## Endurance rig for the neck joint of floor cleaners

**Who and why**
- Small appliance test labs must wear out the neck joint of an upright wet-dry floor cleaner before its users do.
- They have a workshop with plain machines and want a rig they can repair themselves.
- We expect to build 10 a year.

**The sample**
- One cleaner of 5 kg, 1.15 m long, with a 28 mm handle tube and a loop grip 28 mm thick.
- Its brush head is 320 mm long and 310 mm wide, 56 mm high in front and about 80 mm at the heel. The neck pivots 28 mm above the floor.

**What it must do**
- Twist the handle 90° each way, 60 cycles a minute, with 12 N m available.
- Recline the cleaner through at least 50° of its range between 30° above the floor and upright, 10 cycles a minute, without forcing the neck's own end stop.
- Run one test at a time. One person changes over in 15 minutes.
- Last 100,000 cycles of either test between services.

**Safety**
- Nobody can reach moving parts during a run.
- Opening a guard stops the rig.
- A raised load stays up when power or air fails.

**Place and supply**
- Dry indoor lab, in a bay 2,600 x 1,200 x 1,900 mm high.
- At most 300 kg, so that two people can move it.
- 230 V, at most 700 W; compressed air at 5 to 6 bar.

**Cost**
- At most €12,000 for parts and work.

---

**Two motions about one neck**

The brief asks for two motions that share one fixed point, the neck. Two separate machines would each need a frame, a brush clamp, a cabinet and guards. At €12,000 I want one of each, so the brush head stays clamped on one table and two drives take turns at the handle.

The twist needs a controlled angle. At 60 cycles a minute and ±90°, a sine motion peaks at 565°/s and 62 rad/s². Even 4 kg at a radius of 80 mm asks only 0.026 x 62 = 1.6 N m, so most of the 12 N m is for the neck itself. The recline is different. It needs high torque, but only two end positions. I give the twist a servo and the recline an air cylinder. A second servo would need its own drive, a large gearbox and a brake, which would all add to the cost.

**Lifting with air**

The arm's pivot lies on the neck's own axis, so the rollers that hold the handle tube don't creep along it. Two slot-profile rails, 774 mm between centres, pass on either side of the cleaner. I estimate 10 kg of arm with its centre at 0.75 m, plus half the cleaner, 2.5 kg at 0.83 m. That makes about 95 N m.

A cylinder pinned straight to the arm would need room to rock, and on one rail it would twist the arm. I lay it flat on the deck instead. It moves a cross yoke and two side rods, and a cam follower on each rod runs in a slotted crank, 126 mm below the pivot. The lowest lever is 126 mm, so the load asks 95 / 0.126 = 750 N. A 63 mm bore with a 20 mm rod draws in with 1,400 N at 5 bar. A 50 mm bore would give 825 N, with almost nothing left for friction and acceleration.

The yoke is the hard-worked piece. Pushing out at 6 bar, each end carries 935 N. At the shaft screws, 428 mm inboard, the 15 x 50 bar less a 9 mm hole sees about 260 MPa. Mild steel would be past its yield, so the yoke is hardened and tempered 42CrMo4, which yields at 750 MPa. It still bows about 3.3 mm at the working load. The side rods therefore hinge on upright pins in the yoke, so that the bow doesn't cock their ball bushes.

The cranks are laser-cut C45 with the slot finished on the mill and induction hardened, because the followers roll there for every cycle. Each pivot stub runs in two pillow blocks, 40 mm apart, which take the moment of the crank's offset.

A stroke of 180 mm swings the arm 60°, from 17.5° to 77.6°, and takes the cleaner from 30° to upright. Two padded stop bolts end the stroke at the yoke. Screwed out 30 mm they end it 6° earlier, so the operator sets them just short of the neck's own stop. Hydraulic buffers brake the arm at both ends. A spring-applied rod lock on the push shaft holds 3,000 N whenever its air is off, four times what the load asks.

**Twisting along the handle**

A 400 W motor of 1.27 N m through a 10:1 planetary gearhead gives 1.27 x 10 x 0.95 = 12 N m, 36 N m at peak, and 1,800°/s. The gearhead is rated for 40 N m, and the jaw coupling takes 40 N m as a peak.

The gearhead shouldn't carry the cleaner, so the output shaft has its own two 6005 bearings, 36 mm apart. If the full 49 N hangs on the grip, 220 mm below the lower bearing, that bearing sees 49 x 256 / 36 = 350 N, which is light for its size. Gearhead plate and bearing plate are dowelled to one base, so their axes stay in line when the head is taken apart. A 6 mm dowel at a 15 mm radius takes the reversing torque into the grip: 36 / 0.015 = 2,400 N, or 85 MPa in shear.

The head tilts from 35° to 60° to follow the handle. It slides 190 mm back on two 20 mm rods to leave the arm's path. A sensor must see it there before the arm may swing.

The two limit switches stand 20° beyond a full twist. If the flag reached them at just 90°, they could cut a full twist short. At 90° its edge is still 11 mm along the rim from the middle of the switch, which senses 4 mm. The lobe keeps its width, because its edge also marks the home position.

**Holding the brush head still**

A handwheel and an M16 screw press a polyurethane bar down on the brush head with about 500 N. A toggle clamp pushes the whole clamp stand against the nose, and the nose pushes the heel against two stops. With 1.4 mm of squeeze at an estimated 290 N/mm this gives about 400 N. The stand runs on two miniature rails, and the toggle's foot moves in steps of 12 mm for other heads. The table is 12 mm phenolic board, routed, on an aluminium sub-plate.

**Frame, deck and making ten**

Ten a year pays for drilling templates but not for moulds or dies. The main frame is 40 x 40 steel tube, sawn and welded, then drilled and powder coated. Slot profile throughout would cost more and need a bracket at every joint, so I keep it for the arm, legs and posts. Walls are 2 mm where bolts bear and 1.2 mm where a tube mainly ties posts together.

The deck is 8 mm aluminium. With its windows it covers about 1.6 m² and weighs 35 kg; steel of that thickness would weigh 100 kg, too much of a 300 kg limit. Most mounts and plates are sawn, laser-cut or milled aluminium in simple set-ups. Cylinder, gearhead, bearings, toggle clamp, buffers, corner brackets and all electrical units are bought.

Nobody has to work through the right end or the top, and left open they would let a hand in to the moving parts. A 4 mm polycarbonate panel, screwed to the frame, closes each. Together they weigh 18 kg. The top one may sag about 23 mm under its own weight, which leaves some 90 mm above the raised arm.

**Leads, assembly and service**

The base and top rails double as cable ducts, with a grommet or bush wherever a lead goes in or out, which keeps leads away from the cranks. Motor and encoder cables hang in a loop beside the head post, long enough for slide and tilt. The cylinder's two air hoses run down a duct on the right front post and across the deck into its cover.

The frame stays on trestles until every screw under the deck is in. Deck, table and linkage follow, then castors and feet. The arm is built flat and lowered in one piece, and twist head and cabinet are built on the bench. The top and end panels go on last. For service, the cylinder cover lifts off after two screws.

**Check against the brief**

One change named below isn't in the model yet: it lacks the other polycarbonate panels, with their safety switches.

- Sample: met. Columns 400 mm apart take the 310 mm head, the pressure bar comes down to 54 mm, the heel pad takes 74 to 85 mm, and the jaws open to 33 mm.
- Twist: angle and speed met on paper, with 1,800°/s against 565°/s, and limit switches at ±110° for a twist of ±90°. A steady 12 N m isn't shown: it rests on a guessed 95 % and leaves nothing for the moving mass's 1.6 N m. The motor's heating has to be worked out; if it's too high, the gearhead needs a higher ratio.
- Recline: met, 54° to 60° against 50°, with the stops set short of the neck's own. At 300 mm/s two strokes take 1.2 s of the 6 s cycle.
- Changeover in 15 minutes: to be tested. Head slide and grip work by hand, but the bridge and the roller unit are clamped with a hexagon key; if that takes too long, they need clamping levers.
- 100,000 cycles: to be tested, once yoke and stubs are worked out for fatigue.
- Bay: met with doors and shields shut, 2,290 x 1,060 x 1,708 mm over feet, latches, stop button and the top panel's screws. To open, they need about 0.9 m of free floor in front and behind. The bay leaves 140 mm in all, so I must ask the buyer whether the floor outside it is free on both sides.
- Mass: about 230 kg by estimate, perhaps 260 kg with every guard and plate, but without the panels that are still missing; to be weighed.
- Supply: met on paper. The motor at 85 % draws 470 W and the 24 V supply about 115 W, together 585 W of 700 W. Air at 5 bar gives 1,400 N against 750 N.
- Raised load stays up: met, 3,000 N against 750 N, or 2,620 N while the cylinder still pushes at 6 bar.
- Opening a guard stops the rig: met. Every door and shield has a coded switch in a two-channel safety chain. The rod lock shuts in 50 ms; the twist's run-on has to be worked out.
- Nobody can reach moving parts: missed. Between the shields' top at 465 mm and the mesh doors' lower edge at 1,224 mm the front, the rear and the left end are open, and the arm sweeps through that band. Beside the shields, behind the cabinet and under the deck the rig is open too, so that yoke, push shaft and cranks can be reached. The mesh also stands only about 65 mm from the raised arm. Before the rig runs, clear polycarbonate panels on the frame must close these openings and back the mesh, with a safety switch on each one that opens, and with room for the toggle clamp's lever, which swings out past the left end, and for the cranks, which dip below the base tubes. A fence or a light curtain won't fit in the bay's spare 140 mm; the panels' cost, and their weight within the 40 kg still free, have to be worked out.
- Cost: not costed; parts and work must be priced against €12,000. One shared frame, air for the recline and welded tube serve it.
- Repair by the lab: met for bought units and plain machined parts, missed for the induction-hardened cranks and for the rods and push shaft of hardened steel, which must come as spares.

Other weak spots stay open. At a 6 bar stall I expect the cranks' slots to move about 1.3 mm sideways and the stubs to see about 115 MPa; before release I must check the slots against the followers' 1.5 mm of overhang and the stubs at their welds, then test both. The arm has no encoder, only a switch at each end. The two yoke stops must be set alike, and the upper buffers and one reed switch move with them.

design.py (build123d, millimetres) builds the pieces and their assembly, and ends with product, the parts list, where each made piece names the folder of its shop programs. Its other words: bodies: what moves as one, the first standing still; joins: how the copies of a body hold; joints: a tree, each at 0 in the pose drawn; stops: copies that meet at the end of a range; loops: pins that close a linkage; couples: gears, screws, belts and cables; followers: pushed along until they touch; cables: drawn only; order: each copy with the way it comes from, and how far; show: about six seconds of the product at work; along: threaded on before the wire is fixed; yearly: how many are made in a year; spec: the ratings, loads, sizes and flows of such a product; drives: what moves each axis; tools: tool points with their payload; unit: two parts of one bought reducer or screw. Part 1 of 6:

FILE: design.py
"""Endurance rig for the neck joint of an upright floor cleaner: a servo head twists the handle, an air-driven arm reclines it."""

import math
from collections import defaultdict
from contextlib import contextmanager

from build123d import *


X, Y, Z = Vector(1, 0, 0), Vector(0, 1, 0), Vector(0, 0, 1)
BOTH = (-1, 1)
CUT = Mode.SUBTRACT

# Fasteners
PITCH = {3: 0.5, 4: 0.7, 5: 0.8, 6: 1, 8: 1.25, 10: 1.5, 12: 1.75, 16: 2}
CLEAR = {3: 3.4, 4: 4.5, 5: 5.5, 6: 6.6, 8: 9, 10: 11}
CORE = {3: 2.5, 4: 3.3, 5: 4.2, 6: 5, 8: 6.8, 10: 8.5, 12: 10.2, 16: 14}
CAP_HEAD = {3: 5.5, 4: 7, 5: 8.5, 6: 10, 8: 13, 10: 16}  # ISO 4762
KEY = {3: 2.5, 4: 3, 5: 4, 6: 5, 8: 6, 10: 8}
SMALL_KEY = {4: 2.5, 5: 3, 6: 4, 8: 5}
SINK = 2.24  # ISO 10642 head, in thread diameters
NUT = {4: (7, 3.2), 5: (8, 4.7), 6: (10, 5.2), 8: (13, 6.8), 10: (16, 8.4)}  # ISO 4032: across flats, height
WASHER = {6: (6.4, 12, 1.6), 8: (8.4, 16, 1.6), 10: (10.5, 20, 2), 12: (13, 24, 2.5)}  # ISO 7089
SPRING_WASHER = {4: (4.1, 7.6, 0.9), 5: (5.1, 9.2, 1.2)}  # DIN 127 B, pressed flat
CLINCH = {4: (5.4, 7.9, 2), 6: (8.7, 11, 4)}  # self-clinching nuts: hole, body, height
LEAD_IN = 0.5

# Welded frame
LENGTH, DEPTH, HEIGHT = 2250, 1000, 1700
TUBE, TUBE_R = 40, 3
WALL, BED_WALL, TOP_WALL = 1.5, 2, 1.2  # the tubes that bolts bear on have the thicker wall, those that only tie the posts the thinner
VENT, TAPPING, PILOT_HOLE = 4, 4.2, 3.3  # thin walls take ST4.2 tapping screws
BASE_Z = 142  # centre of the base tubes
SHELF_Z, TOP_Z = 1130, HEIGHT - TUBE / 2
POST_X, POST_Y, MID_X = (LENGTH - TUBE) / 2, (DEPTH - TUBE) / 2, 675
INSIDE_X, INSIDE_Y = POST_X - TUBE / 2, POST_Y - TUBE / 2
BASE_LOW, BASE_TOP, SHELF_TOP = BASE_Z - TUBE / 2, BASE_Z + TUBE / 2, SHELF_Z + TUBE / 2
CROSS_X = (-780, -200, MID_X, POST_X)  # tubes under the deck
SHELF_MID_X, STUB_X, STUB_SCREWS = 853, 530, (553, 586)
STUB_SLEEVE = (10, 2)  # tube that keeps the stub's screws from crushing it
FRAME_EARTH, WELD_STUD, LUG_T = (SHELF_MID_X, -150), (2, 16), 1  # a welded M5 stud, and where its thread starts and ends
CASTOR_PLATE, CASTOR_PLATE_T = (162, 105), 8
CASTOR_AT, CASTOR_HOLES, CASTOR_H = (100, 48), (61.5, 51.5), 100

# Mesh guards
GUARD_TUBE, GUARD_DEEP, GUARD_WALL, HINGE_WALL = 30, 20, 1, 1.2
GUARD_W, GUARD_H, GUARD_Z = 866, 434, 1441
GUARD_PINS = (-INSIDE_X + 1, MID_X - TUBE / 2 - 1)
GUARD_MID = sum(GUARD_PINS) / 2
MESH, WIRE, MESH_LAP = 53, 3, 8  # diagonal of a diamond
HINGE, HINGE_T, KNUCKLE = 60, 2.5, 8
HINGE_Z, HINGE_HOLE_X, HINGE_HOLE_Z = 161, 21, 18
CATCH_X, CATCH_W, CATCH_HOLE = 25, 28, 7
DOOR_SWITCH_X, DOOR_SWITCH, DOOR_SWITCH_HOLE, DOOR_SWITCH_GAP = 90, (36, 13, 26), 11, 3  # a coded switch beside each catch
PANEL_T, PANEL_SCREW_X, PANEL_SCREW_Z = 4, [420 * k - 1050 for k in range(6)], [375 * k + 160 for k in range(5)]  # fixed panels on the top and the right end

# Deck, sub-plate and table
DECK_T, DECK_X = 8, -800
DECK = BASE_TOP + DECK_T
DECK_RAIL_SCREWS, DECK_CROSS_Y = (-760, -400, 20, 400, 800, 1040), 250
POST_ROOM, REAR_NOTCH = 4, 96
CRANK_SLOT = (-625, -385)
DECK_WINDOWS = [((-750, -680), (-340, 440)), ((-610, -440), (215, 380)), ((-570, -290), (-170, 170)), ((765, 1065), (-100, 100)),
                ((830, 1065), (170, 440))]  # under table and heel base, under and behind the cover
LEAD_HOLE, SWITCH_HOLE, LOOM_HOLE, CORD_GLAND, DECK_EARTH = (-240, -135), (-622, POST_Y), (1066, -345), (1070, -385), (1085, -80)
SUB_T, TABLE_T, TABLE = 8, 12, 315
SUB = TABLE - TABLE_T
SUB_LOW = SUB - SUB_T
TABLE_X, TABLE_STEP, TABLE_NARROW = (-990, -400), -630, 400
TABLE_SCREWS = [(x, s * y) for x, y in ((-973, 452), (-935, 252), (-935, 228), (-420, 360)) for s in BOTH]
TABLE_HOLE, TABLE_HOLE_D = (-944, 452), 11
END_LEG_Y, LEG_X, INNER_LEG = 295, -935, (-640, 240)
SUB_WINDOWS = [((-610, -475), (-270, 270)), *[(x, (s * near, s * far)) for x, near, far in (((-855, -670), 35, 205), ((-990, -690), 285, 440)) for s in BOTH]]
SAMPLE_X, SAMPLE_Y, SAMPLE_T, SAMPLE_NOTCH = (-785, -440), 280, 5, (-725, 186)
SAMPLE_SCREWS = [(x, s * 262) for x in (-700, -458) for s in BOTH]

# Ways of the leads: the base rails and top rails are their ducts
GROMMET, GROMMET_FLANGE, GROMMET_LIP = (16, 12), (21, 2), 0.7  # hole and bore; diameter and thickness
BASE_GROMMETS, TOP_GROMMETS = (600, -130), (GUARD_MID - 160, GUARD_MID + 160, 620)
LEAD_BUSH, LOOM_BUSH, BUSH_DEEP = (14, 10), (25, 21), DECK_T + BED_WALL  # hole and bore
CLIP_W, CLIP_T, CLIP_LEGS, CLIP_REACH = 10, 1.2, 2.6, 8
CLIP_Y, DECK_CLIP_X, DECK_CLIP_Y = (-380, -190, 0, 190, 380), (390, 600, 810, 850), -310

# Slot profile 40 x 40, slot 8
PROFILE, SLOT, LIP, SLOT_WIDE, SLOT_DEEP = 40, 8.2, 4.5, 20.5, 12.2
HALF = PROFILE / 2
PROFILE_VOID = (11.6, 18.4)
CAP_T, PEG_GRIP = 4, 0.1
PLUG_RIBS, RIB_GRIP = (-9, -6, -3), 0.25  # ribs of the tube plugs and their oversize
BRACKET, BRACKET_W, BRACKET_T, BRACKET_HOLE = 40, 35, 6, 25

# Shields and the buffers on their posts
SHIELD_POST_X, SHIELD_TOP, SHIELD_LOW, SHIELD_T = (-654, 188), 465, 185, 5
SHIELD_PIN = SHIELD_POST_X[1] - HALF - KNUCKLE / 2
SHIELD_HINGE, SHIELD_HINGE_Z = 100, (240, 390)
SHIELD_HINGE_HOLES = ((-20, 39), (-27, 13), (-20, -13), (-27, -39))
SHIELD_LEAF_HOLE, SHIELD_LEAF_Z = SHIELD_T + KNUCKLE / 2 + HALF, 30
SHIELD_LATCH_Z, SHIELD_LATCH_SCREWS = 424, (-617, -590)
BUFFER_Y, BUFFER_Z, BUFFER_TIP, BUFFER_STROKE = 400, 444, -543, 30  # the arm uses 28 of the stroke
BUFFER_D, BUFFER_L, BUFFER_CAP = 20, 115, 14
BUFFER_PLATE_T, BUFFER_SCREW = 12, 10
RETURN_BLOCK_X, RETURN_BLOCK_W, RETURN_BLOCK_H, RETURN_SCREW, RETURN_RESERVE = (-670, -640), 50, 35, 17, 2  # two more buffers under the deck brake the cranks on the way down
INTERLOCK_T, INTERLOCK_W, INTERLOCK_H, INTERLOCK_Z, INTERLOCK_SCREW, MAGNET_T = 13, 24, 60, 262, 18, 6

# Swing arm: along it from the pivot (x), across it (y), square to the rails (z)
PILLOW_H, PILLOW_BOLT, PILLOW_FOOT, PILLOW_SHORT = 33.3, 47.5, 14, 12.7  # UCP204
PILLOW_Y = (340, 300)  # two on each stub take the moment of the crank's offset, so that the rail is not twisted
PIVOT_X, PIVOT_Z, PARKED = -555, TABLE + PILLOW_H, 17.5
RAIL_Y, RAIL = 387, (20, 1260)
ARM_Y = RAIL_Y + HALF
CRANK_T, CRANK_W, CRANK_ARM, CRANK_LEAN = 10, 60, 140, 8
CRANK_SCREWS, CRANK_RUN = (45, 79, 113), (122, 208)
FITTED, FITTED_L = 10, 55  # the outer two shoulder screws sit in holes that are reamed through crank and rail
NUT_PLATE = (98, 6, 30)  # it bridges the rail's slot under the cranks' nuts
CORE_SEAT, CORE_SEAT_DEEP = 15, 12.5  # the cross rails' screws bear on the profile's core
STUB, STUB_COLLAR, STUB_END = 20, 28, 280
STRIKER_AT, STRIKER_L, STRIKER_W, STRIKER_T, STRIKER_BOSS, STRIKER_SCREW = (93, 28.5), 54, 20, 6, 6.5, 20
STRIKER_D, STRIKER_TREAD, STRIKER_STUD = 16, (0.6, 11.6), (6, 8, 16)  # KR16: it rolls on the buffer's cap within 2 mm of the rod's axis
STRIKER_Y = BUFFER_Y - 6
HANGER_X, HANGER, BRIDGE_X, BRIDGE_POST = 630, 40, 1144, 55
BRIDGE_Z = HALF + BRIDGE_POST + HALF
BARREL_D, BARREL_DEEP = 13, 18  # barrel nuts in the bridge's posts; a wider hole would break out of the profile's core
REST_X, REST_Y, REST_POST = 119, 247, 377
YOKE_STOP_D, YOKE_STOP_H, YOKE_STOP_TRAVEL = 16, 20, 30  # screw stops through the rest posts; screwed home they end the stroke with the cleaner upright
STOP_BOLT, STOP_BOLT_L, STOP_BOLT_HEAD, STOP_WASHER = 10, 100, 6.4, (10.5, 30, 2.5)
STOP_PLATE_T, STOP_PLATE_Z, STOP_PLATE_SCREW = 8, (-15, 30), 22
BUMPER_D, BUMPER_H = 20, 15

# Rollers on the bridge, in the arm's coordinates
ROLLER_D, ROLLER_L, AXLE = 40, 78, 10
VEE_DEEP, VEE_FLANK = 5, 30  # the rollers' grooves centre the handle's tube
BRIDGE_TRAVEL, UNIT_TRAVEL, ROLLER_TRAVEL = 180, 75, 60  # settings along the slots and the bar
SLOT_BAR = (110, 14, 6)  # the nut of both screws of a setting; it slides in the profile's slot
UPPER_ROLLER, LOWER_ROLLER = (979, 261), (1010, 210)
EYE_Y, EYE_W, EYE_L = 43, 7, 60
BAR_X, BAR_Y, BAR_Z, BAR_T, BAR_H = (936, 1126), 60, LOWER_ROLLER[1], 16, 50
BAR_WINDOW, WINDOW_H, BAR_SCREW = (954, 1111), 22, 17
ROLLER_POST_T, ROLLER_POST_W, ROLLER_POST_Y, ROLLER_POST_TOP, ROLLER_POST_SCREW = 15, 35, 65, 244, 10
ROLLER_FOOT_X, ROLLER_FOOT_W, ROLLER_FOOT_T, ROLLER_FOOT_SCREW = (1116, 1172), 80, 12, 30
ROLLER_ARM_T, ROLLER_ARM_END, SLIDER_X, ADJUSTER_L = 10, -56, 1038, 240
STOP_X, STOP_T, STOP_SCREW, STOP_SEAT = (936, 982), 37.5, (968, 18), 20

# Cylinder and linkage
SHAFT, PLATE_T = 40, 12
SHAFT_Z = DECK + PLATE_T + 40
BUSH_L, BUSH_W, BUSH_WING, BUSH_HOLES = 90, 102, 62, (30, 40)  # housed ball bush 40
SIDE_Y, SIDE_X, MID_BUSH_X = 439, -202, 256
SIDE_PLATE_L, SIDE_PLATE_SCREW = 130, 55
YOKE_X, YOKE_T, YOKE_H, YOKE_L, SHAFT_SCREW = -116, 15, 50, 930, 11
YOKE_EYE, YOKE_PIN, YOKE_PLAY, YOKE_LOCK_Z = 24, 8, 0.5, 18.5  # the side rods hinge on upright pins, so that the yoke bows without cocking the ball bushes
SIDE_ROD, PUSH_SHAFT, ROD_FLAT, ROD_FLAT_L = 480, 445, 16, (90, 42)  # the inner flat keeps 6 mm from the crank all through the swing
ROD_LOCK_X, ROD_LOCK_L, ROD_LOCK_H, ROD_LOCK_PORT = 164, 80, 78, (15, 50)  # springs clamp the push shaft whenever its air is off
ROD_LOCK_HOLE = (ROD_LOCK_X + ROD_LOCK_PORT[0], -66.5)
SHAFT_RING = (26, 1.3, 39)  # a groove near each end: place, width, root
FOLLOWER_D, CAM_SLOT = 30, 30.25
FOLLOWER_STUD, FOLLOWER_SEAT, FOLLOWER_POCKET = 12, 14, 27  # KR30: a 12 H7 bore for its shank, and room for its nut and a socket
DROP = PIVOT_Z - SHAFT_Z
PIN_X = PIVOT_X - DROP * math.tan(math.radians(CRANK_LEAN))
BORE, STROKE, ROD_EXTRA = 63, 250, 25
CYLINDER_X, CYLINDER_L, CYLINDER_E, CYLINDER_CAP, CYLINDER_TG, CYLINDER_B, CYLINDER_WH = 739, 121 + STROKE, 75, 40.5, 28.25, 45, 37 + ROD_EXTRA  # ISO 15552
ROD_SHOULDER = CYLINDER_X - CYLINDER_WH - STROKE
JOINT_X = (YOKE_X + YOKE_T + PUSH_SHAFT, ROD_SHOULDER - 16)
FLANGE_T, FLANGE_W, FLANGE_HOLES = 12, 120, (50, 25)
TAIL_T, TAIL_W, TAIL_H, TAIL_SCREW = 12, 124, 38, 52  # the foot behind the cylinder's rear cap
UPRIGHT_T, UPRIGHT_W, UPRIGHT_H, UPRIGHT_SCREWS = 15, 120, 95, (-28, 0, 28)
UPRIGHT_TOE, UPRIGHT_TOE_H = 12, 10
UPRIGHT_X = CYLINDER_X - FLANGE_T - UPRIGHT_T
COVER_X, COVER_Y, COVER_H, COVER_T = (740, LENGTH / 2), 112, 117, 1.2
COVER_FLANGE, COVER_NOTCH, COVER_NOTCH_H, COVER_GAP, COVER_SCREW = 36, (975, 1025), 26, 3, (820, 132)
COVER_SLOTS, COVER_SLOT, COVER_CORNER = (835, 1035), (90, 12), 12
WORK_STROKE = REST_X - HALF - YOKE_STOP_H - YOKE_X - YOKE_T
G14, G38, G14_PITCH = 13.16, 16.66, 1.337

# Brush clamp and heel pad
STAND_X, STAND_Y, STAND_TOP = -827, 200, 475
COLUMN_W, COLUMN_T, COLUMN_SCREW = 50, 20, 14
FOOT_L, FOOT_T, FOOT_Y = 60, 12, (190, 260)
STAND_LOW = TABLE + 1 + FOOT_T
WAY_X, WAY_L, WAY_W, WAY_H, WAY_PITCH, WAY_SEAT = -825, 180, 15, 10, 40, 5.5  # miniature profile rails 15 in the table's slots
RUNNER_L, RUNNER_W, RUNNER_Z, RUNNER_HOLES = 58.8, 32, (4, 16), 12.5
TABLE_SLOT_X, TABLE_SLOT_W, SLOT_PLAY = (-920, -730), 40, 0.2
BEAM_W, BEAM_T, GUIDE, GUIDE_END, GUIDE_Y, LEAD = 40, 20, 12, 10, 110, 16
SMALL_BUSH = (12, 18, 20, 24, 3)  # bore, outside, length, flange, its thickness
CLAMP_TRAVEL, CARRIAGE_L, CARRIAGE_SCREW_Y = 60, 270, 60
CARRIAGE_Z = (STAND_LOW + BEAM_T + SMALL_BUSH[4] + CLAMP_TRAVEL, STAND_TOP - BEAM_T - SMALL_BUSH[4])
LEAD_THREAD = (CARRIAGE_Z[0] - CLAMP_TRAVEL + 0.1, CARRIAGE_Z[1] - 0.1)
CARRIAGE_SCREW_Z, FACE_H = 422, 60
FACE_T, PRESS_W, PRESS_Z, PRESS_L = 10, 57, (434, 472), 396
STRAP_Y, STRAP_W, STRAP_L, STRAP_T, STRAP_SCREW = 130, 36, 64, 4, 10
TOP_PLATE, TOP_PLATE_T, TOP_PLATE_SCREW = (BEAM_W, 64), 8, 22
WHEEL_D, WHEEL_HUB, WHEEL_SCREW_Z, WHEEL_FLAT_Z = 125, 22, 488.5, 484
TOGGLE_X, TOGGLE_Z, TOGGLE_POST_T, TOGGLE_POST_TOP = -915, 462, 10, 490
TOGGLE_POST_DEEP, TOGGLE_SHOULDER, TOGGLE_POST_SCREW = 36, 435, (10, 11)  # under its lug the post is a solid bar
TOGGLE_SLOT_X, TOGGLE_FOOT_X, TOGGLE_FOOT_T, TOGGLE_FOOT_SEAT = (-985, -790), (-945, -857), 24, 17
TOGGLE_STROKE, TOGGLE_THREAD, PLUNGER_END, PLUNGER_NOSE = 18, 20, 39, (14, 8)
TOGGLE_PITCH = 12
TOGGLE_ROW = [-939 + TOGGLE_PITCH * k for k in range(12)]  # with the plunger's spindle they set the stand for noses from 170 to 240 ahead of the neck
FORK_T, FORK_W, FORK_SCREW, FORK_NECK, FORK_POCKET = 14, 68, 26, 11, 16
NOSE_PAD_T, NOSE_PAD_L = 23, 150
HEEL_STOP_L, HEEL_STOP_W, HEEL_STOP_T, HEEL_STOP_Y, HEEL_STOP_SCREW, HEEL_STOP_SLOT = 45, 44, 12, 120, (-452, 11), 25
HEEL_BASE_X, HEEL_BASE_Y, HEEL_BASE_T, HEEL_BASE_EDGE = (-600, -260), 200, 6, 15
HEEL_Y, HEEL_FOOT_X, HEEL_FOOT_W, HEEL_FOOT_T, HEEL_FOOT_SCREWS = -135, (-570, -335), 40, 12, (-535, -425)
HEEL_POST_X, HEEL_POST, HEEL_POST_SCREW, HEEL_ARM_T = -360, (25, 30), 8, 15
PAD_X, PAD_D, PAD_Z, HEEL_ARM_Z = -495, 55, (400, 430), 435
HEEL_SCREW, THRUST_D, THRUST_H = 10, 20, 11  # a hexagon key sets the pad for heels from 74 to 85 high
PAD_SQUEEZE, CLAMP_RESERVE = 1, 2  # the heel pad presses with about 200 N; the bar meets the brush head before its travel ends
NOSE_SQUEEZE = 1.4  # 400 N at the 290 N/mm of pad, stand, post and sub-plate in series; all their give is drawn into the pad
EYE_SENSOR_Z = 350

# Head slide
SLIDE_Y, SLIDE_BASE_T, SLIDE_TRAVEL = 55, 12, 190
SLIDE_ROD, SLIDE_RODS = 20, ((-30, 1213), (30, 1183))
BIG_BUSH = (20, 26, 25, 32, 3)
BLOCK_L, BLOCK_X, BLOCK_Z, BLOCK_STEP = 60, (570, 755), (1164, 1235), (5, 1195)
END_T, END_TOP, END_SCREW = 20, 1232, 40
SLIDE_X = (BLOCK_X[0] - BLOCK_L / 2 - BIG_BUSH[4] - END_T, BLOCK_X[1] + BLOCK_L / 2 + BIG_BUSH[4] + SLIDE_TRAVEL + END_T)
SLIDE_SCREWS = [(x, s * 11) for x in (MID_X, SHELF_MID_X) for s in BOTH]
SLIDE_SENSOR_X, SENSOR_GAP = 968, 1  # it sees the second block in the last 7 mm of the travel
SADDLE_T, SADDLE_SCREWS = 15, ((-20, -10), (20, -10))
SADDLE_TOP = BLOCK_Z[1] + SADDLE_T
TILT_X, TILT_Z, TILT_T = 634, 1392, 15
HEAD_POST_X, HEAD_POST_T, HEAD_POST_SCREWS = (593, 691), 20, (618, 672)
TILT, TILT_RANGE, LOCK_R, LOCK_AT = 49, (35, 60), 47, (55, -26)

# Twist head: z up along its axis, x toward its base plate
TILT_PIVOT = (168, 175)
HEAD_W, HEAD_T, HEAD_BASE_X, HEAD_BASE_Z = 100, 15, 85, (-55, 245)
MOTOR_PLATE_Z, HEAD_SCREW_Y, TILT_SCREWS, TILT_R = 45, 30, (135, 180, 225), 60
GEAR_Z, GEAR_D, GEAR_PILOT, GEAR_PCD, GEAR_L, GEAR_SHAFT = MOTOR_PLATE_Z + HEAD_T, 80, 60, 70, 95, 20
MOTOR_Z, MOTOR_L, MOTOR_PCD, ENCODER_L = GEAR_Z + GEAR_L, 55, 90, 25
RATIO = 10
COUPLING_D, COUPLING_Z, COUPLING_SCREW, COUPLING_HUB, SPIDER_BORE = 40, (-24, 42), 11, 25, 18
SLEEVE_D, SLEEVE_WALL, SLEEVE_Z, KEY_HOLE = 50, 2, (-24, MOTOR_PLATE_Z + 10), 6.5  # clear guard round the coupling
HEAD_EARTH = (58, -38)
PLATE_DOWEL, PLATE_DOWEL_Y = (8, 20), 14  # they hold gearhead and spindle in line
BEARING = (25, 47, 12)  # 6005
HOUSING_D, HOUSING_FLANGE, HOUSING_FLANGE_T, HOUSING_PCD, HOUSING_SPIGOT, HOUSING_LIP = 56, 80, 8, 68, 54, 42
BEARING_Z = (-100, -64)
BEARING_TOP = BEARING_Z[1] + BEARING[2]
HUB_D, HUB_END, HUB_SPIGOT, HUB_SCREW, SHAFT_TOP, SEAT_TOP = 44, -235, 14, 15, 1, -47
HUB_DOWEL = (6, 20)  # it takes the reversing torque
KEY_Z, KEY_L, KEY_W, KEY_DEEP = -12, 20, 6, 3.5  # DIN 6885
CIRCLIP = (23.9, 1.3)  # DIN 471 groove
FLAG_D, FLAG_Z, FLAG_HUB = 63, (-39, -33, -25), 34
SENSOR_R, LOBE, OVERRUN = 33, 45, 20  # a full twist ends this many degrees short of a limit switch
SENSOR_AT = (LOBE + OVERRUN - 90, 90 - LOBE - OVERRUN, 180 - LOBE)  # two limits and the home switch

# Grip, from the end of the output shaft
GRIP_W, GRIP_T, HANDLE_T, LINER_T, SQUEEZE = 100, 15, 28, 4, 0.3
JAW_Y = HANDLE_T / 2 + LINER_T - SQUEEZE
FRONT_JAW_T, REAR_JAW_T, GRIP_OPEN, GRIP_LIP = 10, 15, 6, (10, 54)
GRIP_SCREW, GRIP_STOP, JAW_SCREWS = (24, -38), (-52, -68), (-40, -8, 36)
GRIP_DOWELS = [(GRIP_SCREW[0] + s * 16, GRIP_SCREW[1]) for s in BOTH]  # the screw pulls midway between them
LINER = ((-22, -72), (42, -54), (42, -92), (-22, -107))

# Cabinet, from the middle of its face
CABINET_W, CABINET_H, CABINET_D, SHEET = 382, 504, 250, 1.2
CABINET_X, CABINET_Z = (MID_X + POST_X) / 2, SHELF_TOP + CABINET_H / 2
CABINET_SCREWS = [(780, -POST_Y), (1000, -POST_Y), (SHELF_MID_X, -330)]
DOOR_W, DOOR_H, DOOR_D, DOOR_GAP, DOOR_PIN = 360, 484, 18, 2, 9
PANEL_HOLE, LEGEND_T = 22.3, 1
LAMPS, BUTTONS, ROCKER, LATCH, LABEL, SCREEN = ((-39, 200), (39, 200)), ((-78, -52), (0, -52), (78, -52)), (-78, -136), (-129, 5), (0, 153), (0, 78)
SCREEN_CUT, ROCKER_CUT, LATCH_CUT, LATCH_AXIS = (119, 93), (22, 28.5), (24, 84), 28
BACKPLATE_X, BACKPLATE_Z, BACKPLATE_T, STANDOFF = 165, (-190, 235), 1.5, 10
BACKPLATE_Y = CABINET_D - STANDOFF - BACKPLATE_T
STANDOFFS = [(s * 150, z) for s in BOTH for z in (-175, 220)]
DIN_X, DIN_L, DIN_Z, DIN_SCREW = -35, 250, (170, 20, -115), 115
INNER_DUCT_Z = (95, -55)
DRIVE_AT, DRIVE_SIZE = (130, 60), (50, 150, 170)
EARTH, LOOM, MAINS_LOOM = (130, -120), (140, -150), (140, -215)
FLOOR_EARTH, DOOR_EARTH = (150, 70), (10.5, -195)  # studs: x, y in the floor; y, z in the door's flange
CAM_PLAY = 0.5
GLANDS = {"motor": 16, "encoder": 16, "head": 20, "front doors": 20, "rear doors": 20, "valves": 20, "earth": 16, "sensors": 20, "shields": 20, "mains": 16}
GLAND_PITCH, GLAND_Z = 35, -222
GLAND_X = {name: GLAND_PITCH * (k - (len(GLANDS) - 1) / 2) for k, name in enumerate(GLANDS)}
DOOR_LEADS = ((GLAND_X["front doors"] + GLAND_X["rear doors"]) / 2, 60)  # their clamp on the cabinet's back

# Air plate and duct
AIR_X, AIR_T, AIR_Y, AIR_Z, AIR_SCREWS = SHELF_MID_X - TUBE / 2, 12, (-290, 20), (935, 1146), (-230, -40)
REGULATOR, REGULATOR_OUT, REGULATOR_SCREW = (-100, 970), 32, 14
VALVES, VALVE_HOLES, VALVE_H, VALVE_W = ((-130, 1052), (-235, 962), (-45, 985)), ((11, -13), (22.75, 13), (22.75, 13)), 35, 22  # swing, dump and lock valve
DUCT, DUCT_Z, DUCT_PITCH = 40, (215, 1065), 12.5
PLUG_AT, COUPLER_AT = (820, 540, 11), (880, 540, 8)  # the ends of cord and hose on the floor

# The cleaner under test: x along its body from the recline pivot
CLEANER_LEAN, CLEANER_W, SWIVEL_AT = 44, 110, 100
BRUSH_X, BRUSH_Y = (STAND_X + BEAM_W / 2 + NOSE_PAD_T - NOSE_SQUEEZE, -465), 155
FLOOR = TABLE + SAMPLE_T


def polar(radius, angle):
    return radius * math.cos(math.radians(angle)), radius * math.sin(math.radians(angle))


def swing(stroke):
    """Degrees that the arm rises when the cylinder draws in by this much."""
    return math.degrees(math.atan2(PIN_X + stroke - PIVOT_X, DROP)) + CRANK_LEAN


REED_X = [CYLINDER_X + (CYLINDER_L - STROKE) / 2 + s for s in (0, WORK_STROKE)]  # over the piston at both stops
ARM = Pos(PIVOT_X, 0, PIVOT_Z) * Rot(0, -PARKED, 0)
HEAD = Pos(TILT_X, 0, TILT_Z) * Rot(0, 90 - TILT, 0) * Pos(-TILT_PIVOT[0], 0, -TILT_PIVOT[1])
GRIP = HEAD * Pos(0, 0, HUB_END)
CABINET = Pos(CABINET_X, -DEPTH / 2, CABINET_Z)
CLEANER = Pos(PIVOT_X, 0, PIVOT_Z) * Rot(0, -CLEANER_LEAN, 0)
TWIST_IN_CLEANER = CLEANER.inverse() * HEAD
SWIVEL = TWIST_IN_CLEANER * Pos(0, 0, (SWIVEL_AT - TWIST_IN_CLEANER.position.X) / math.cos(math.radians(TILT - CLEANER_LEAN)))


# ---------------------------------------------------------------- features, used inside a BuildPart

ON_BASE = (Align.CENTER, Align.CENTER, Align.MIN)
SECTION = {"X": Plane.YZ, "Y": Plane.ZX, "Z": Plane.XY}


def about(size, middle=0):
    return middle - size / 2, middle + size / 2


def facing(point, way, x_dir=None):
    return Plane(origin=point, x_dir=x_dir, z_dir=way).location


def block(x, y, z, mode=Mode.ADD):
    with Locations((sum(x) / 2, sum(y) / 2, sum(z) / 2)):
        Box(abs(x[1] - x[0]), abs(y[1] - y[0]), abs(z[1] - z[0]), mode=mode)


def pins(d, way, points, length, mode=Mode.ADD):
    with Locations(*[facing(p, way) for p in points]):
        Cylinder(d / 2, length, align=ON_BASE, mode=mode)


def disc(d, low, high, mode=Mode.ADD):
    pins(d, Z, [(0, 0, low)], high - low, mode)


def holes(d, way, points, depth, sink=0):
    """Holes from the points along way; sink is the diameter of a 90 degree countersink."""
    pins(d, way, points, depth, CUT)
    if sink:
        with Locations(*[facing(p, way) for p in points]):
            Cone(sink / 2, d / 2, (sink - d) / 2, align=ON_BASE, mode=CUT)


def sunk(size, way, points, depth):
    holes(CLEAR[size], way, points, depth, SINK * size)


def seat(d, way, points, depth):
    holes(d, way, points, depth, d + 2 * LEAD_IN)


def blind_thread(size, way, points, depth):
    holes(size, way, points, depth)
    holes(CORE[size], way, points, depth + 3 * PITCH[size])


def slab(plane, corners, thickness, radius=0, mode=Mode.ADD):
    """A polygon on the plane, extruded along its normal; a third number rounds that corner alone."""
    with BuildSketch(plane) as outline:
        with BuildLine():
            Polyline(*[c[:2] for c in corners], close=True)
        make_face()
        for corner in corners:
            if r := corner[2] if len(corner) > 2 else radius:
                fillet(outline.vertices().sort_by_distance(corner[:2])[0], r)
    extrude(outline.sketch, amount=thickness, dir=plane.z_dir, mode=mode)


def rounded(plane, x, y, thickness, radius, mode=Mode.ADD):
    slab(plane, [(x[0], y[0]), (x[1], y[0]), (x[1], y[1]), (x[0], y[1])], thickness, radius, mode)


def slots(plane, points, length, width, depth, angle=0, mode=CUT):
    with BuildSketch(plane) as outline:
        with Locations(*points):
            SlotOverall(length, width, rotation=angle)
    extrude(outline.sketch, amount=depth, dir=plane.z_dir, mode=mode)


def turned(*corners, mode=Mode.ADD):
    """A body of revolution about z from its (radius, z) corners."""
    with BuildSketch(Plane.XZ) as outline:
        with BuildLine():
            Polyline(*corners, close=True)
        make_face()
    revolve(outline.sketch.faces(), Axis.Z, mode=mode)


def hexagon(flats, low, high, mode=Mode.ADD):
    with BuildSketch(Plane.XY.offset(low)) as outline:
        RegularPolygon(flats / 2, 6, major_radius=False)
    extrude(outline.sketch, amount=high - low, mode=mode)


def level(z):
    return Plane.XY.offset(z)


def front(y):
    """The x-z plane at y; its normal points to the front."""
    return Plane.XZ.offset(-y)


def side(x):
    return Plane.YZ.offset(x)


def tube(axis, start, end, w=TUBE, h=TUBE, wall=WALL):
    with BuildSketch(SECTION[axis].offset(start)) as section:
        RectangleRounded(w, h, TUBE_R)
        RectangleRounded(w - 2 * wall, h - 2 * wall, TUBE_R - wall, mode=CUT)
    extrude(section.sketch, amount=end - start)


def wall_holes(d, way, points, size=TUBE):
    """Holes through one wall of a tube; the points lie on its centre line."""
    holes(d, way, [Vector(p) - way * size / 2 for p in points], BED_WALL + 1)


def bolt_holes(size, way, points):
    """For screws along way that bear on the far wall of a tube; their heads pass the near one."""
    wall_holes(CLEAR[size], -way, points)
    wall_holes(CAP_HEAD[size] + 1, way, points)


def profile_outline():
    """One quarter of the slot profile, turned four times."""
    root = HALF - SLOT_DEEP
    half = [(HALF - 1, HALF), (SLOT / 2, HALF), (SLOT / 2, HALF - LIP), (SLOT_WIDE / 2, HALF - LIP), (SLOT_WIDE / 2, 12.4), (root - 2.15, root)]
    quarter = half + [(-x, y) for x, y in reversed(half)]
    return [p for c, s in ((1, 0), (0, 1), (-1, 0), (0, -1)) for p in [(c * x - s * y, s * x + c * y) for x, y in quarter]]


def profile_voids():
    a, b = PROFILE_VOID
    return [[(i * x, j * y) for x, y in ((a, a), (b, a), (b, b), (a, b))] for i in BOTH for j in BOTH]


def profile(length, tapped_ends=()):
    """Slot profile along z from 0; its core is tapped M8 at the ends named by their z."""
    slab(level(0), profile_outline(), length)
    for void in profile_voids():
        slab(level(0), void, length, mode=CUT)
    disc(CORE[8], 0, length, CUT)
    for z in tapped_ends:
        holes(8, -Z if z else Z, [(0, 0, z)], min(length, 26))


def bolt_circle(diameter, z):
    return [(*polar(diameter / 2, 45 + 90 * k), z) for k in range(4)]


def grid(x, y, z, at=(0, 0)):
    return [(at[0] + i * x, at[1] + j * y, z) for i in BOTH for j in BOTH]


def lifted(points, z):
    return [(x, y, z) for x, y in points]


def upright(points, y):
    return [(x, y, z) for x, z in points]


def mirrored(x, y):
    return [(x, -y), (x, y)]


# ---------------------------------------------------------------- welded frame

HINGE_SCREW_Z = [i * HINGE_Z + j * HINGE_HOLE_Z for i in BOTH for j in BOTH]
LONG_LEGS = mirrored(-POST_X, END_LEG_Y) + mirrored(LEG_X, POST_Y)
SHORT_LEGS = mirrored(SHIELD_POST_X[0], POST_Y) + mirrored(*INNER_LEG)
DECK_SCREWS = [p for x in DECK_RAIL_SCREWS for p in mirrored(x, POST_Y)] + [p for x in CROSS_X for p in mirrored(x, DECK_CROSS_Y)]
CATCH_SCREWS = [GUARD_MID + i * CATCH_X + j * CATCH_HOLE for i in BOTH for j in BOTH]
DOOR_SWITCH_SCREWS = [GUARD_MID + i * DOOR_SWITCH_X + j * DOOR_SWITCH_HOLE for i in BOTH for j in BOTH]
DOOR_MAGNET_X = GUARD_MID - DOOR_SWITCH_X - GUARD_PINS[0] - 1 - GUARD_W / 2  # from the door's middle


def hinge_post(low, high):
    tube("Z", low, high)
    wall_holes(PILOT_HOLE, Y, [(0, 0, GUARD_Z + z) for z in HINGE_SCREW_Z])


def make_hinge_post():
    with BuildPart() as post:
        hinge_post(BASE_LOW, HEIGHT)
    return post.part


def make_corner_post():
    with BuildPart() as post:
        tube("Z", BASE_LOW, HEIGHT)
        wall_holes(PILOT_HOLE, -X, [(0, 0, z) for z in PANEL_SCREW_Z])
    return post.part


def make_cabinet_post():
    with BuildPart() as post:
        hinge_post(SHELF_Z - TUBE / 2, HEIGHT - TUBE)
    return post.part


def make_rear_post():
    with BuildPart() as post:
        hinge_post(BASE_TOP, HEIGHT - TUBE)
    return post.part


def make_base_rail():
    with BuildPart() as rail:
        tube("X", -INSIDE_X, INSIDE_X, wall=BED_WALL)
        wall_holes(PILOT_HOLE, -Z, [(x, 0, 0) for x in DECK_RAIL_SCREWS])
        bolt_holes(8, Z, [(x, 0, 0) for x in (LEG_X, *SHIELD_POST_X)])
        wall_holes(GROMMET[0], Z, [(x, 0, 0) for x in BASE_GROMMETS])
        wall_holes(LEAD_BUSH[0] + 1, -Z, [(SWITCH_HOLE[0], 0, 0)])
    return rail.part


def make_top_rail():
    with BuildPart() as rail:
        tube("X", -INSIDE_X, INSIDE_X, wall=TOP_WALL)
        wall_holes(PILOT_HOLE, -Y, [(x, 0, 0) for x in CATCH_SCREWS + DOOR_SWITCH_SCREWS])
        for s in BOTH:  # for the top panel; the rear rail lies turned over
            wall_holes(PILOT_HOLE, Z * s, [(x, 0, 0) for x in PANEL_SCREW_X])
        wall_holes(GROMMET[0], -Y, [(x, 0, 0) for x in TOP_GROMMETS])
    return rail.part


def make_cross_tube():
    with BuildPart() as cross:
        tube("Y", -INSIDE_Y, INSIDE_Y, wall=TOP_WALL)
        wall_holes(PILOT_HOLE, Z, [(0, y, 0) for y in CLIP_Y])  # for cable clips; they also vent it
    return cross.part


def make_end_tube():
    with BuildPart() as cross:
        tube("Y", -INSIDE_Y, INSIDE_Y, wall=BED_WALL)
        bolt_holes(8, Z, lifted(mirrored(0, END_LEG_Y), 0))
    return cross.part


def make_deck_tube():
    with BuildPart() as cross:
        tube("Y", -INSIDE_Y, INSIDE_Y)
        wall_holes(PILOT_HOLE, -Z, lifted(mirrored(0, DECK_CROSS_Y), 0))
        wall_holes(PILOT_HOLE, Z, [(0, y, 0) for y in CLIP_Y])  # for cable clips
    return cross.part


def make_shelf_tube():
    with BuildPart() as cross:
        tube("Y", -INSIDE_Y, INSIDE_Y, wall=BED_WALL)
        bolt_holes(5, Z, [(0, y, 0) for x, y in SLIDE_SCREWS if x == MID_X])
    return cross.part


def make_shelf_middle_tube():
    with BuildPart() as cross:
        tube("Y", -INSIDE_Y, INSIDE_Y, wall=BED_WALL)
        bolt_holes(5, Z, [(0, y, 0) for x, y in SLIDE_SCREWS if x == SHELF_MID_X])
        bolt_holes(5, -X, [(0, y, 0) for y in AIR_SCREWS])
        bolt_holes(6, Z, [(0, CABINET_SCREWS[2][1], 0)])
    return cross.part


def make_shelf_rail():
    with BuildPart() as rail:
        tube("X", MID_X + TUBE / 2, INSIDE_X, wall=BED_WALL)
        bolt_holes(6, Z, [(x, 0, 0) for x, y in CABINET_SCREWS[:2]])  # in the rear rail they only vent it
    return rail.part


def make_shelf_stub():
    with BuildPart() as stub:
        tube("X", STUB_X, MID_X - TUBE / 2, wall=BED_WALL)
        wall_holes(CLEAR[5], Z, [(x, 0, 0) for x in STUB_SCREWS])
        wall_holes(STUB_SLEEVE[0] + 0.5, -Z, [(x, 0, 0) for x in STUB_SCREWS])
    return stub.part


def make_stub_sleeve():
    d, wall = STUB_SLEEVE
    with BuildPart() as sleeve:
        disc(d, BED_WALL - TUBE, 0)
        disc(d - 2 * wall, BED_WALL - TUBE, 0, CUT)
    return sleeve.part


def make_castor_plate():
    with BuildPart() as plate:
        edge, (x, y) = -TUBE / 2, [size - TUBE / 2 for size in CASTOR_PLATE]
        slab(level(-CASTOR_PLATE_T / 2), [(edge, edge), (x, edge), (x, y), (x / 3, y), (edge, -edge)], CASTOR_PLATE_T, TUBE_R)
        holes(8, -Z, grid(CASTOR_HOLES[0] / 2, CASTOR_HOLES[1] / 2, CASTOR_PLATE_T / 2, CASTOR_AT), CASTOR_PLATE_T)
        holes(12, -Z, [(0, 0, CASTOR_PLATE_T / 2)], CASTOR_PLATE_T)
    return plate.part


# ---------------------------------------------------------------- guards


def mitred(length, wall=GUARD_WALL):
    """Guard tube along x, mitred at both ends; its long side is +z."""
    tube("X", -length / 2, length / 2, GUARD_DEEP, GUARD_TUBE, wall)
    for s in BOTH:
        end, half = s * length / 2, GUARD_TUBE / 2
        slab(front(GUARD_DEEP), [(end + s, half + 1), (end + s, -half - 1), (end - s * (GUARD_TUBE + 1), -half - 1)], 2 * GUARD_DEEP, mode=CUT)


def make_door_rail():
    with BuildPart() as rail:
        mitred(GUARD_W)
        wall_holes(PILOT_HOLE, -Y, [(i * DOOR_MAGNET_X + j * DOOR_SWITCH_HOLE, 0, 0) for i in BOTH for j in BOTH], GUARD_DEEP)  # for the magnet of either hand
    return rail.part


def make_end_guard_rail():
    with BuildPart() as rail:
        mitred(2 * INSIDE_Y)
        wall_holes(VENT, Z, [(INSIDE_Y / 2, 0, 0)], GUARD_TUBE)
    return rail.part


def make_guard_stile():
    with BuildPart() as stile:
        mitred(GUARD_H)
    return stile.part


def make_hinge_stile():
    with BuildPart() as stile:
        mitred(GUARD_H, HINGE_WALL)
        wall_holes(PILOT_HOLE, Y, [(z, 0, GUARD_TUBE / 2 + 1 - HINGE_HOLE_X) for z in HINGE_SCREW_Z], GUARD_DEEP)
    return stile.part


def make_guard_mullion():
    with BuildPart() as mullion:
        tube("Z", *about(GUARD_H - 2 * GUARD_TUBE), GUARD_TUBE, GUARD_DEEP, GUARD_WALL)
        wall_holes(VENT, -Y, [(0, 0, 0)], GUARD_DEEP)
    return mullion.part


def make_top_panel():
    with BuildPart() as panel:  # it lies between the tube plugs
        rounded(level(0), about(2 * INSIDE_X - 2), about(DEPTH), PANEL_T, 3)
        holes(CLEAR[5], Z, [(x, s * POST_Y, 0) for x in PANEL_SCREW_X for s in BOTH], PANEL_T)
    return panel.part


def make_end_panel():
    with BuildPart() as panel:
        rounded(side(0), about(DEPTH), (BASE_LOW, HEIGHT), PANEL_T, 3)
        holes(CLEAR[5], X, [(0, s * POST_Y, z) for z in PANEL_SCREW_Z for s in BOTH], PANEL_T)
    return panel.part


# ---------------------------------------------------------------- deck and table

SIDE_PLATE_SCREWS = grid(SIDE_PLATE_SCREW, BUSH_HOLES[1], 0)
HEEL_BASE_SCREWS = [p for x in (HEEL_BASE_X[0] + HEEL_BASE_EDGE, HEEL_BASE_X[1] - HEEL_BASE_EDGE) for p in mirrored(x, HEEL_BASE_Y - HEEL_BASE_EDGE)]
PILLOW_BOLTS = [p for y in PILLOW_Y for s in BOTH for p in mirrored(PIVOT_X + s * PILLOW_BOLT, y)]
LEAD_HOLES = [LEAD_HOLE, ROD_LOCK_HOLE, *mirrored(*SWITCH_HOLE)]
WAY_Y = FOOT_Y[1] - TABLE_SLOT_W / 2
WAY_HOLES = [WAY_PITCH * k for k in range(-2, 3)]
HEEL_STOP_SCREWS = [(HEEL_STOP_SCREW[0], i * HEEL_STOP_Y + j * HEEL_STOP_SCREW[1]) for i in BOTH for j in BOTH]
CRANK_Y = ARM_Y + CRANK_T / 2
RETURN_SCREWS = [(sum(RETURN_BLOCK_X) / 2, s * RETURN_SCREW) for s in BOTH]
REST_BRACKET_SCREWS = [p for s in BOTH for p in mirrored(REST_X, REST_Y + s * (HALF + BRACKET_HOLE))]
LEFT_BRACKET_SCREWS = mirrored(SHIELD_POST_X[0] - HALF - BRACKET_HOLE, POST_Y)
INNER_BRACKET_SCREWS = mirrored(SHIELD_POST_X[0], POST_Y - HALF - BRACKET_HOLE)
TAIL_SCREWS = mirrored(CYLINDER_X + CYLINDER_L + TAIL_T / 2, TAIL_SCREW)
RIGHT_BRACKET_SCREWS = mirrored(SHIELD_POST_X[1] + HALF + BRACKET_HOLE, POST_Y)


def make_deck():
    end, edge, x, y = LENGTH / 2, DEPTH / 2, INSIDE_X - POST_ROOM, INSIDE_Y - POST_ROOM
    notch = MID_X - TUBE / 2 - POST_ROOM  # long enough for the deck to slide in behind the right-hand posts
    with BuildPart() as deck:
        slab(level(0), [(DECK_X, -edge), (x, -edge), (x, -y), (end, -y), (end, y), (x, y), (x, edge), (notch + REAR_NOTCH, edge), (notch + REAR_NOTCH, y),
                        (notch, y), (notch, edge), (DECK_X, edge)], DECK_T, 3)
        slots(level(0), mirrored(sum(CRANK_SLOT) / 2, CRANK_Y), CRANK_SLOT[1] - CRANK_SLOT[0], 2 * CRANK_T, DECK_T)
        for window in DECK_WINDOWS:
            rounded(level(0), *window, DECK_T, 10, CUT)
        holes(LEAD_BUSH[0], -Z, lifted(LEAD_HOLES, DECK_T), DECK_T)
        holes(LOOM_BUSH[0], -Z, [(*LOOM_HOLE, DECK_T)], DECK_T)
        holes(16, -Z, [(*CORD_GLAND, DECK_T)], DECK_T)  # M16 x 1.5
        sunk(8, -Z, [(x, s * CRANK_Y + y, DECK_T) for s in BOTH for x, y in RETURN_SCREWS], DECK_T)
        sunk(4, -Z, lifted(DECK_SCREWS, DECK_T), DECK_T)
        through = SHORT_LEGS + mirrored(SHIELD_POST_X[1], POST_Y) + mirrored(REST_X, REST_Y)
        holes(CLEAR[8], -Z, lifted(through + [(UPRIGHT_X + UPRIGHT_T / 2, y) for y in UPRIGHT_SCREWS], DECK_T), DECK_T)
        holes(8, -Z, [p for x in (ROD_LOCK_X, MID_BUSH_X) for p in grid(*BUSH_HOLES, DECK_T, (x, 0))], DECK_T)
        side_plates = [(SIDE_X + x, s * SIDE_Y + y) for s in BOTH for x, y, _ in SIDE_PLATE_SCREWS]
        holes(6, -Z, lifted(side_plates + HEEL_BASE_SCREWS + RIGHT_BRACKET_SCREWS + REST_BRACKET_SCREWS + TAIL_SCREWS, DECK_T), DECK_T)
        holes(5, -Z, lifted(mirrored(*COVER_SCREW), DECK_T), DECK_T)
        holes(4, -Z, lifted([DECK_EARTH] + [(x, DECK_CLIP_Y) for x in DECK_CLIP_X], DECK_T), DECK_T)
    return deck.part


def table_outline(left):
    right = [(TABLE_STEP, -DEPTH / 2), (TABLE_STEP, -TABLE_NARROW, 10), (TABLE_X[1], -TABLE_NARROW)]
    half = left + right
    return half + [(c[0], -c[1], *c[2:]) for c in reversed(half)]


def make_sub_plate():
    x, y = -INSIDE_X + POST_ROOM, -INSIDE_Y + POST_ROOM
    with BuildPart() as plate:
        slab(level(0), table_outline([(-LENGTH / 2, y), (x, y), (x, -DEPTH / 2)]), SUB_T, 3)
        for window in SUB_WINDOWS:
            rounded(level(0), *window, SUB_T, 20, CUT)
        sunk(8, -Z, lifted(LONG_LEGS + SHORT_LEGS, SUB_T), SUB_T)
        holes(CLEAR[10], -Z, lifted(PILLOW_BOLTS, SUB_T), SUB_T)
        holes(6, -Z, lifted(TABLE_SCREWS + SAMPLE_SCREWS + HEEL_STOP_SCREWS + LEFT_BRACKET_SCREWS + INNER_BRACKET_SCREWS + [(x, 0) for x in TOGGLE_ROW], SUB_T), SUB_T)
        holes(3, -Z, [(WAY_X + x, s * WAY_Y, SUB_T) for s in BOTH for x in WAY_HOLES], SUB_T)
    return plate.part


def make_table():
    with BuildPart() as table:
        slab(level(0), table_outline([(TABLE_X[0], -DEPTH / 2)]), TABLE_T, 3)
        for s in BOTH:
            rounded(level(0), TABLE_SLOT_X, about(TABLE_SLOT_W, s * WAY_Y), TABLE_T, 6, CUT)
        rounded(level(0), TOGGLE_SLOT_X, about(TABLE_SLOT_W), TABLE_T, 6, CUT)
        sunk(6, -Z, lifted(TABLE_SCREWS, TABLE_T), TABLE_T)
        holes(CLEAR[6], -Z, lifted(SAMPLE_SCREWS + HEEL_STOP_SCREWS + LEFT_BRACKET_SCREWS + INNER_BRACKET_SCREWS, TABLE_T), TABLE_T)
        holes(CLEAR[10], -Z, lifted(PILLOW_BOLTS, TABLE_T), TABLE_T)
        holes(TABLE_HOLE_D, -Z, lifted(mirrored(*TABLE_HOLE), TABLE_T), TABLE_T)
    return table.part

def make_floor_sample():
    (left, right), (x, y) = SAMPLE_X, SAMPLE_NOTCH
    half = [(left, -y), (x, -y, 4), (x, -SAMPLE_Y), (right, -SAMPLE_Y)]
    with BuildPart() as sample:  # its notches leave the table's slots free
        slab(level(0), half + [(c[0], -c[1], *c[2:]) for c in reversed(half)], SAMPLE_T, 3)
        sunk(6, -Z, lifted(SAMPLE_SCREWS, SAMPLE_T), SAMPLE_T)
        holes(CLEAR[6], -Z, lifted(HEEL_STOP_SCREWS, SAMPLE_T), SAMPLE_T)
    return sample.part


def make_long_leg():
    with BuildPart() as leg:
        profile(SUB_LOW - BASE_TOP, (0, SUB_LOW - BASE_TOP))
    return leg.part


def make_short_leg():
    with BuildPart() as leg:
        profile(SUB_LOW - DECK, (0, SUB_LOW - DECK))
    return leg.part


# ---------------------------------------------------------------- shields, buffers and rests

SHIELD_SCREWS = [(SHIELD_PIN + x, z + dz) for z in SHIELD_HINGE_Z for x, dz in SHIELD_HINGE_HOLES]


def make_buffer_post():
    with BuildPart() as post:
        profile(SHIELD_TOP - TABLE)
    return post.part


def make_shield_post():
    with BuildPart() as post:
        profile(SHIELD_TOP - DECK, (0,))
    return post.part


def make_shield():
    with BuildPart() as shield:
        rounded(front(SHIELD_T / 2), (SHIELD_POST_X[0] - HALF, SHIELD_PIN - KNUCKLE / 2 - 1), (SHIELD_LOW, SHIELD_TOP), SHIELD_T, 3)
        holes(CLEAR[4], Y, upright(SHIELD_SCREWS + [(x, SHIELD_LATCH_Z) for x in SHIELD_LATCH_SCREWS], -SHIELD_T / 2), SHIELD_T)
    return shield.part


def make_buffer_plate():
    reach = POST_Y - BUFFER_Y
    with BuildPart() as plate:
        rounded(level(-BUFFER_PLATE_T / 2), about(PROFILE), (-HALF, reach + HALF - 2), BUFFER_PLATE_T, 3)
        holes(BUFFER_D, -Z, [(0, 0, BUFFER_PLATE_T / 2)], BUFFER_PLATE_T)  # M20 x 1.5
        holes(CLEAR[6], -Z, [(s * BUFFER_SCREW, reach, BUFFER_PLATE_T / 2) for s in BOTH], BUFFER_PLATE_T)
    return plate.part


def make_buffer_block():
    with BuildPart() as holder:
        block(RETURN_BLOCK_X, about(RETURN_BLOCK_W), (BASE_TOP - RETURN_BLOCK_H, BASE_TOP))
        holes(BUFFER_D, X, [(RETURN_BLOCK_X[0], 0, BASE_Z)], RETURN_BLOCK_X[1] - RETURN_BLOCK_X[0])  # M20 x 1.5
        blind_thread(8, -Z, lifted(RETURN_SCREWS, BASE_TOP), 20)
    return holder.part


def make_rest_post():
    with BuildPart() as post:
        profile(REST_POST, (0,))
        holes(CLEAR[STOP_BOLT], X, [(-HALF, 0, SHAFT_Z - DECK)], PROFILE)
    return post.part


def make_stop_plate():
    with BuildPart() as plate:  # the stop bolt's nut
        block((-STOP_PLATE_T, 0), about(PROFILE), STOP_PLATE_Z)
        holes(STOP_BOLT, -X, [(0, 0, 0)], STOP_PLATE_T)
        holes(CLEAR[6], -X, [(0, 0, STOP_PLATE_SCREW)], STOP_PLATE_T)
    return plate.part


# ---------------------------------------------------------------- swing arm

CRANK_ANGLE = -90 - CRANK_LEAN - PARKED
CRANK_HOLES = list(zip(CRANK_SCREWS, (FITTED, CLEAR[10], FITTED)))
CROSS_RAIL_SCREWS = [(HALF, 0, z) for z in (HALF, 2 * ARM_Y - HALF)]


def make_arm_rail():
    with BuildPart() as rail:
        profile(RAIL[1] - RAIL[0])
        for x, d in CRANK_HOLES:
            holes(d, Y, [(0, -HALF, x - RAIL[0])], PROFILE)
    return rail.part


def make_arm_cross_rail():
    with BuildPart() as rail:
        profile(2 * ARM_Y)
        holes(CLEAR[8], -X, CROSS_RAIL_SCREWS, PROFILE)
        holes(CORE_SEAT, -X, CROSS_RAIL_SCREWS, CORE_SEAT_DEEP)
    return rail.part


def make_hanger():
    with BuildPart() as hanger:
        profile(HANGER, (0,))
    return hanger.part


def make_bridge_post():
    with BuildPart() as post:
        profile(BRIDGE_POST)
        disc(CLEAR[8], 0, BRIDGE_POST, CUT)
        holes(BARREL_D + 0.5, Y, [(0, -HALF, BARREL_DEEP)], PROFILE)
    return post.part


def make_slot_bar():
    length, width, t = SLOT_BAR
    with BuildPart() as bar:  # one pair of threads for the bridge's brackets, one for the roller foot
        block(about(length), about(width), (-t, 0))
        holes(6, -Z, [(s * x, 0, 0) for x in (HALF + BRACKET_HOLE, ROLLER_FOOT_SCREW) for s in BOTH], t)
    return bar.part


def make_crank():
    along, across = Vector(*polar(1, CRANK_ANGLE)), Vector(*polar(CRANK_W / 2, CRANK_ANGLE + 90))
    knee = across + along * ((-HALF - across.Y) / along.Y)
    tip = along * CRANK_RUN[1]
    with BuildPart() as crank:
        slab(front(CRANK_T / 2), [(CRANK_ARM, -HALF, 2), (CRANK_ARM, HALF, 2), (-knee.X, HALF, 3), tuple(tip - across)[:2], tuple(tip + across)[:2], (knee.X, -HALF, 8)], CRANK_T)
        pins(CRANK_W, Y, [(tip.X, -CRANK_T / 2, tip.Y)], CRANK_T)
        slots(front(CRANK_T / 2), [polar(sum(CRANK_RUN) / 2, CRANK_ANGLE)], CRANK_RUN[1] - CRANK_RUN[0] + CAM_SLOT, CAM_SLOT, CRANK_T, CRANK_ANGLE)
        holes(STUB, Y, [(0, -CRANK_T / 2, 0)], CRANK_T)
        for x, d in CRANK_HOLES:
            holes(d, Y, [(x, -CRANK_T / 2, 0)], CRANK_T)
    return crank.part


def make_pivot_stub():
    r, c = STUB / 2 - 0.02, LEAD_IN
    collar, end = ARM_Y - PILLOW_Y[0] - PILLOW_SHORT, ARM_Y - STUB_END
    with BuildPart() as stub:  # its spigot locates it in the crank, and a 4 mm fillet weld round the collar carries it
        turned((0, -CRANK_T), (r - c, -CRANK_T), (r, c - CRANK_T), (r, 0), (STUB_COLLAR / 2, 0), (STUB_COLLAR / 2, collar), (r, collar), (r, end - c), (r - c, end), (0, end))
    return stub.part


def make_nut_plate():
    length, t, width = NUT_PLATE
    with BuildPart() as plate:
        block(about(length, CRANK_SCREWS[1]), about(t), about(width))
        holes(FITTED + 0.5, Y, [(x, -t / 2, 0) for x in CRANK_SCREWS], t)
    return plate.part


def make_striker_block():
    axis = STRIKER_AT[1] - HALF
    ridge = axis + STRIKER_BOSS * math.sqrt(2)
    half = [(STRIKER_L / 2, 0), (STRIKER_L / 2, STRIKER_T), (ridge - STRIKER_T, STRIKER_T, 6)]
    with BuildPart() as striker:  # the roller stands on its face at y = 0; its flanks stay behind the buffer's cap
        slab(front(0), half + [(0, ridge, STRIKER_BOSS)] + [(-c[0], *c[1:]) for c in reversed(half)], STRIKER_W)
        holes(STRIKER_STUD[0], -Y, [(0, 0, axis)], STRIKER_W)  # reamed for the stud's shank, tapped behind it
        holes(CLEAR[6], Z, [(s * STRIKER_SCREW, RAIL_Y - STRIKER_Y, 0) for s in BOTH], STRIKER_T)
    return striker.part


def make_roller_foot():
    low = BRIDGE_Z + HALF
    with BuildPart() as foot:
        block(ROLLER_FOOT_X, about(ROLLER_FOOT_W, BAR_Y), (low, low + ROLLER_FOOT_T))
        holes(CLEAR[6], Z, [(BRIDGE_X, BAR_Y + s * ROLLER_FOOT_SCREW, low) for s in BOTH], ROLLER_FOOT_T)
        sunk(6, Z, [(BAR_X[1] + ROLLER_POST_T / 2, ROLLER_POST_Y + s * ROLLER_POST_SCREW, low) for s in BOTH], ROLLER_FOOT_T)
    return foot.part


def make_roller_post():
    low = BRIDGE_Z + HALF + ROLLER_FOOT_T
    with BuildPart() as post:
        block((BAR_X[1], BAR_X[1] + ROLLER_POST_T), about(ROLLER_POST_W, ROLLER_POST_Y), (low, ROLLER_POST_TOP))
        blind_thread(6, Z, [(BAR_X[1] + ROLLER_POST_T / 2, ROLLER_POST_Y + s * ROLLER_POST_SCREW, low) for s in BOTH], 16)
        holes(CLEAR[5], X, [(BAR_X[1], BAR_Y, BAR_Z + s * BAR_SCREW) for s in BOTH], ROLLER_POST_T)
    return post.part


def make_roller_bar():
    with BuildPart() as bar:
        block(BAR_X, about(BAR_T, BAR_Y), about(BAR_H, BAR_Z))
        rounded(front(BAR_Y + BAR_T / 2), BAR_WINDOW, about(WINDOW_H, BAR_Z), BAR_T, 3.5, CUT)
        for x, way, wall in ((BAR_X[0], X, BAR_WINDOW[0] - BAR_X[0]), (BAR_X[1], -X, BAR_X[1] - BAR_WINDOW[1])):
            holes(8.2, way, [(x, BAR_Y, BAR_Z)], wall + 1)
            blind_thread(5, way, [(x, BAR_Y, BAR_Z + s * BAR_SCREW) for s in BOTH], 13)
        holes(4, Y, [(STOP_SCREW[0], BAR_Y - BAR_T / 2, BAR_Z + s * STOP_SCREW[1]) for s in BOTH], BAR_T)
    return bar.part
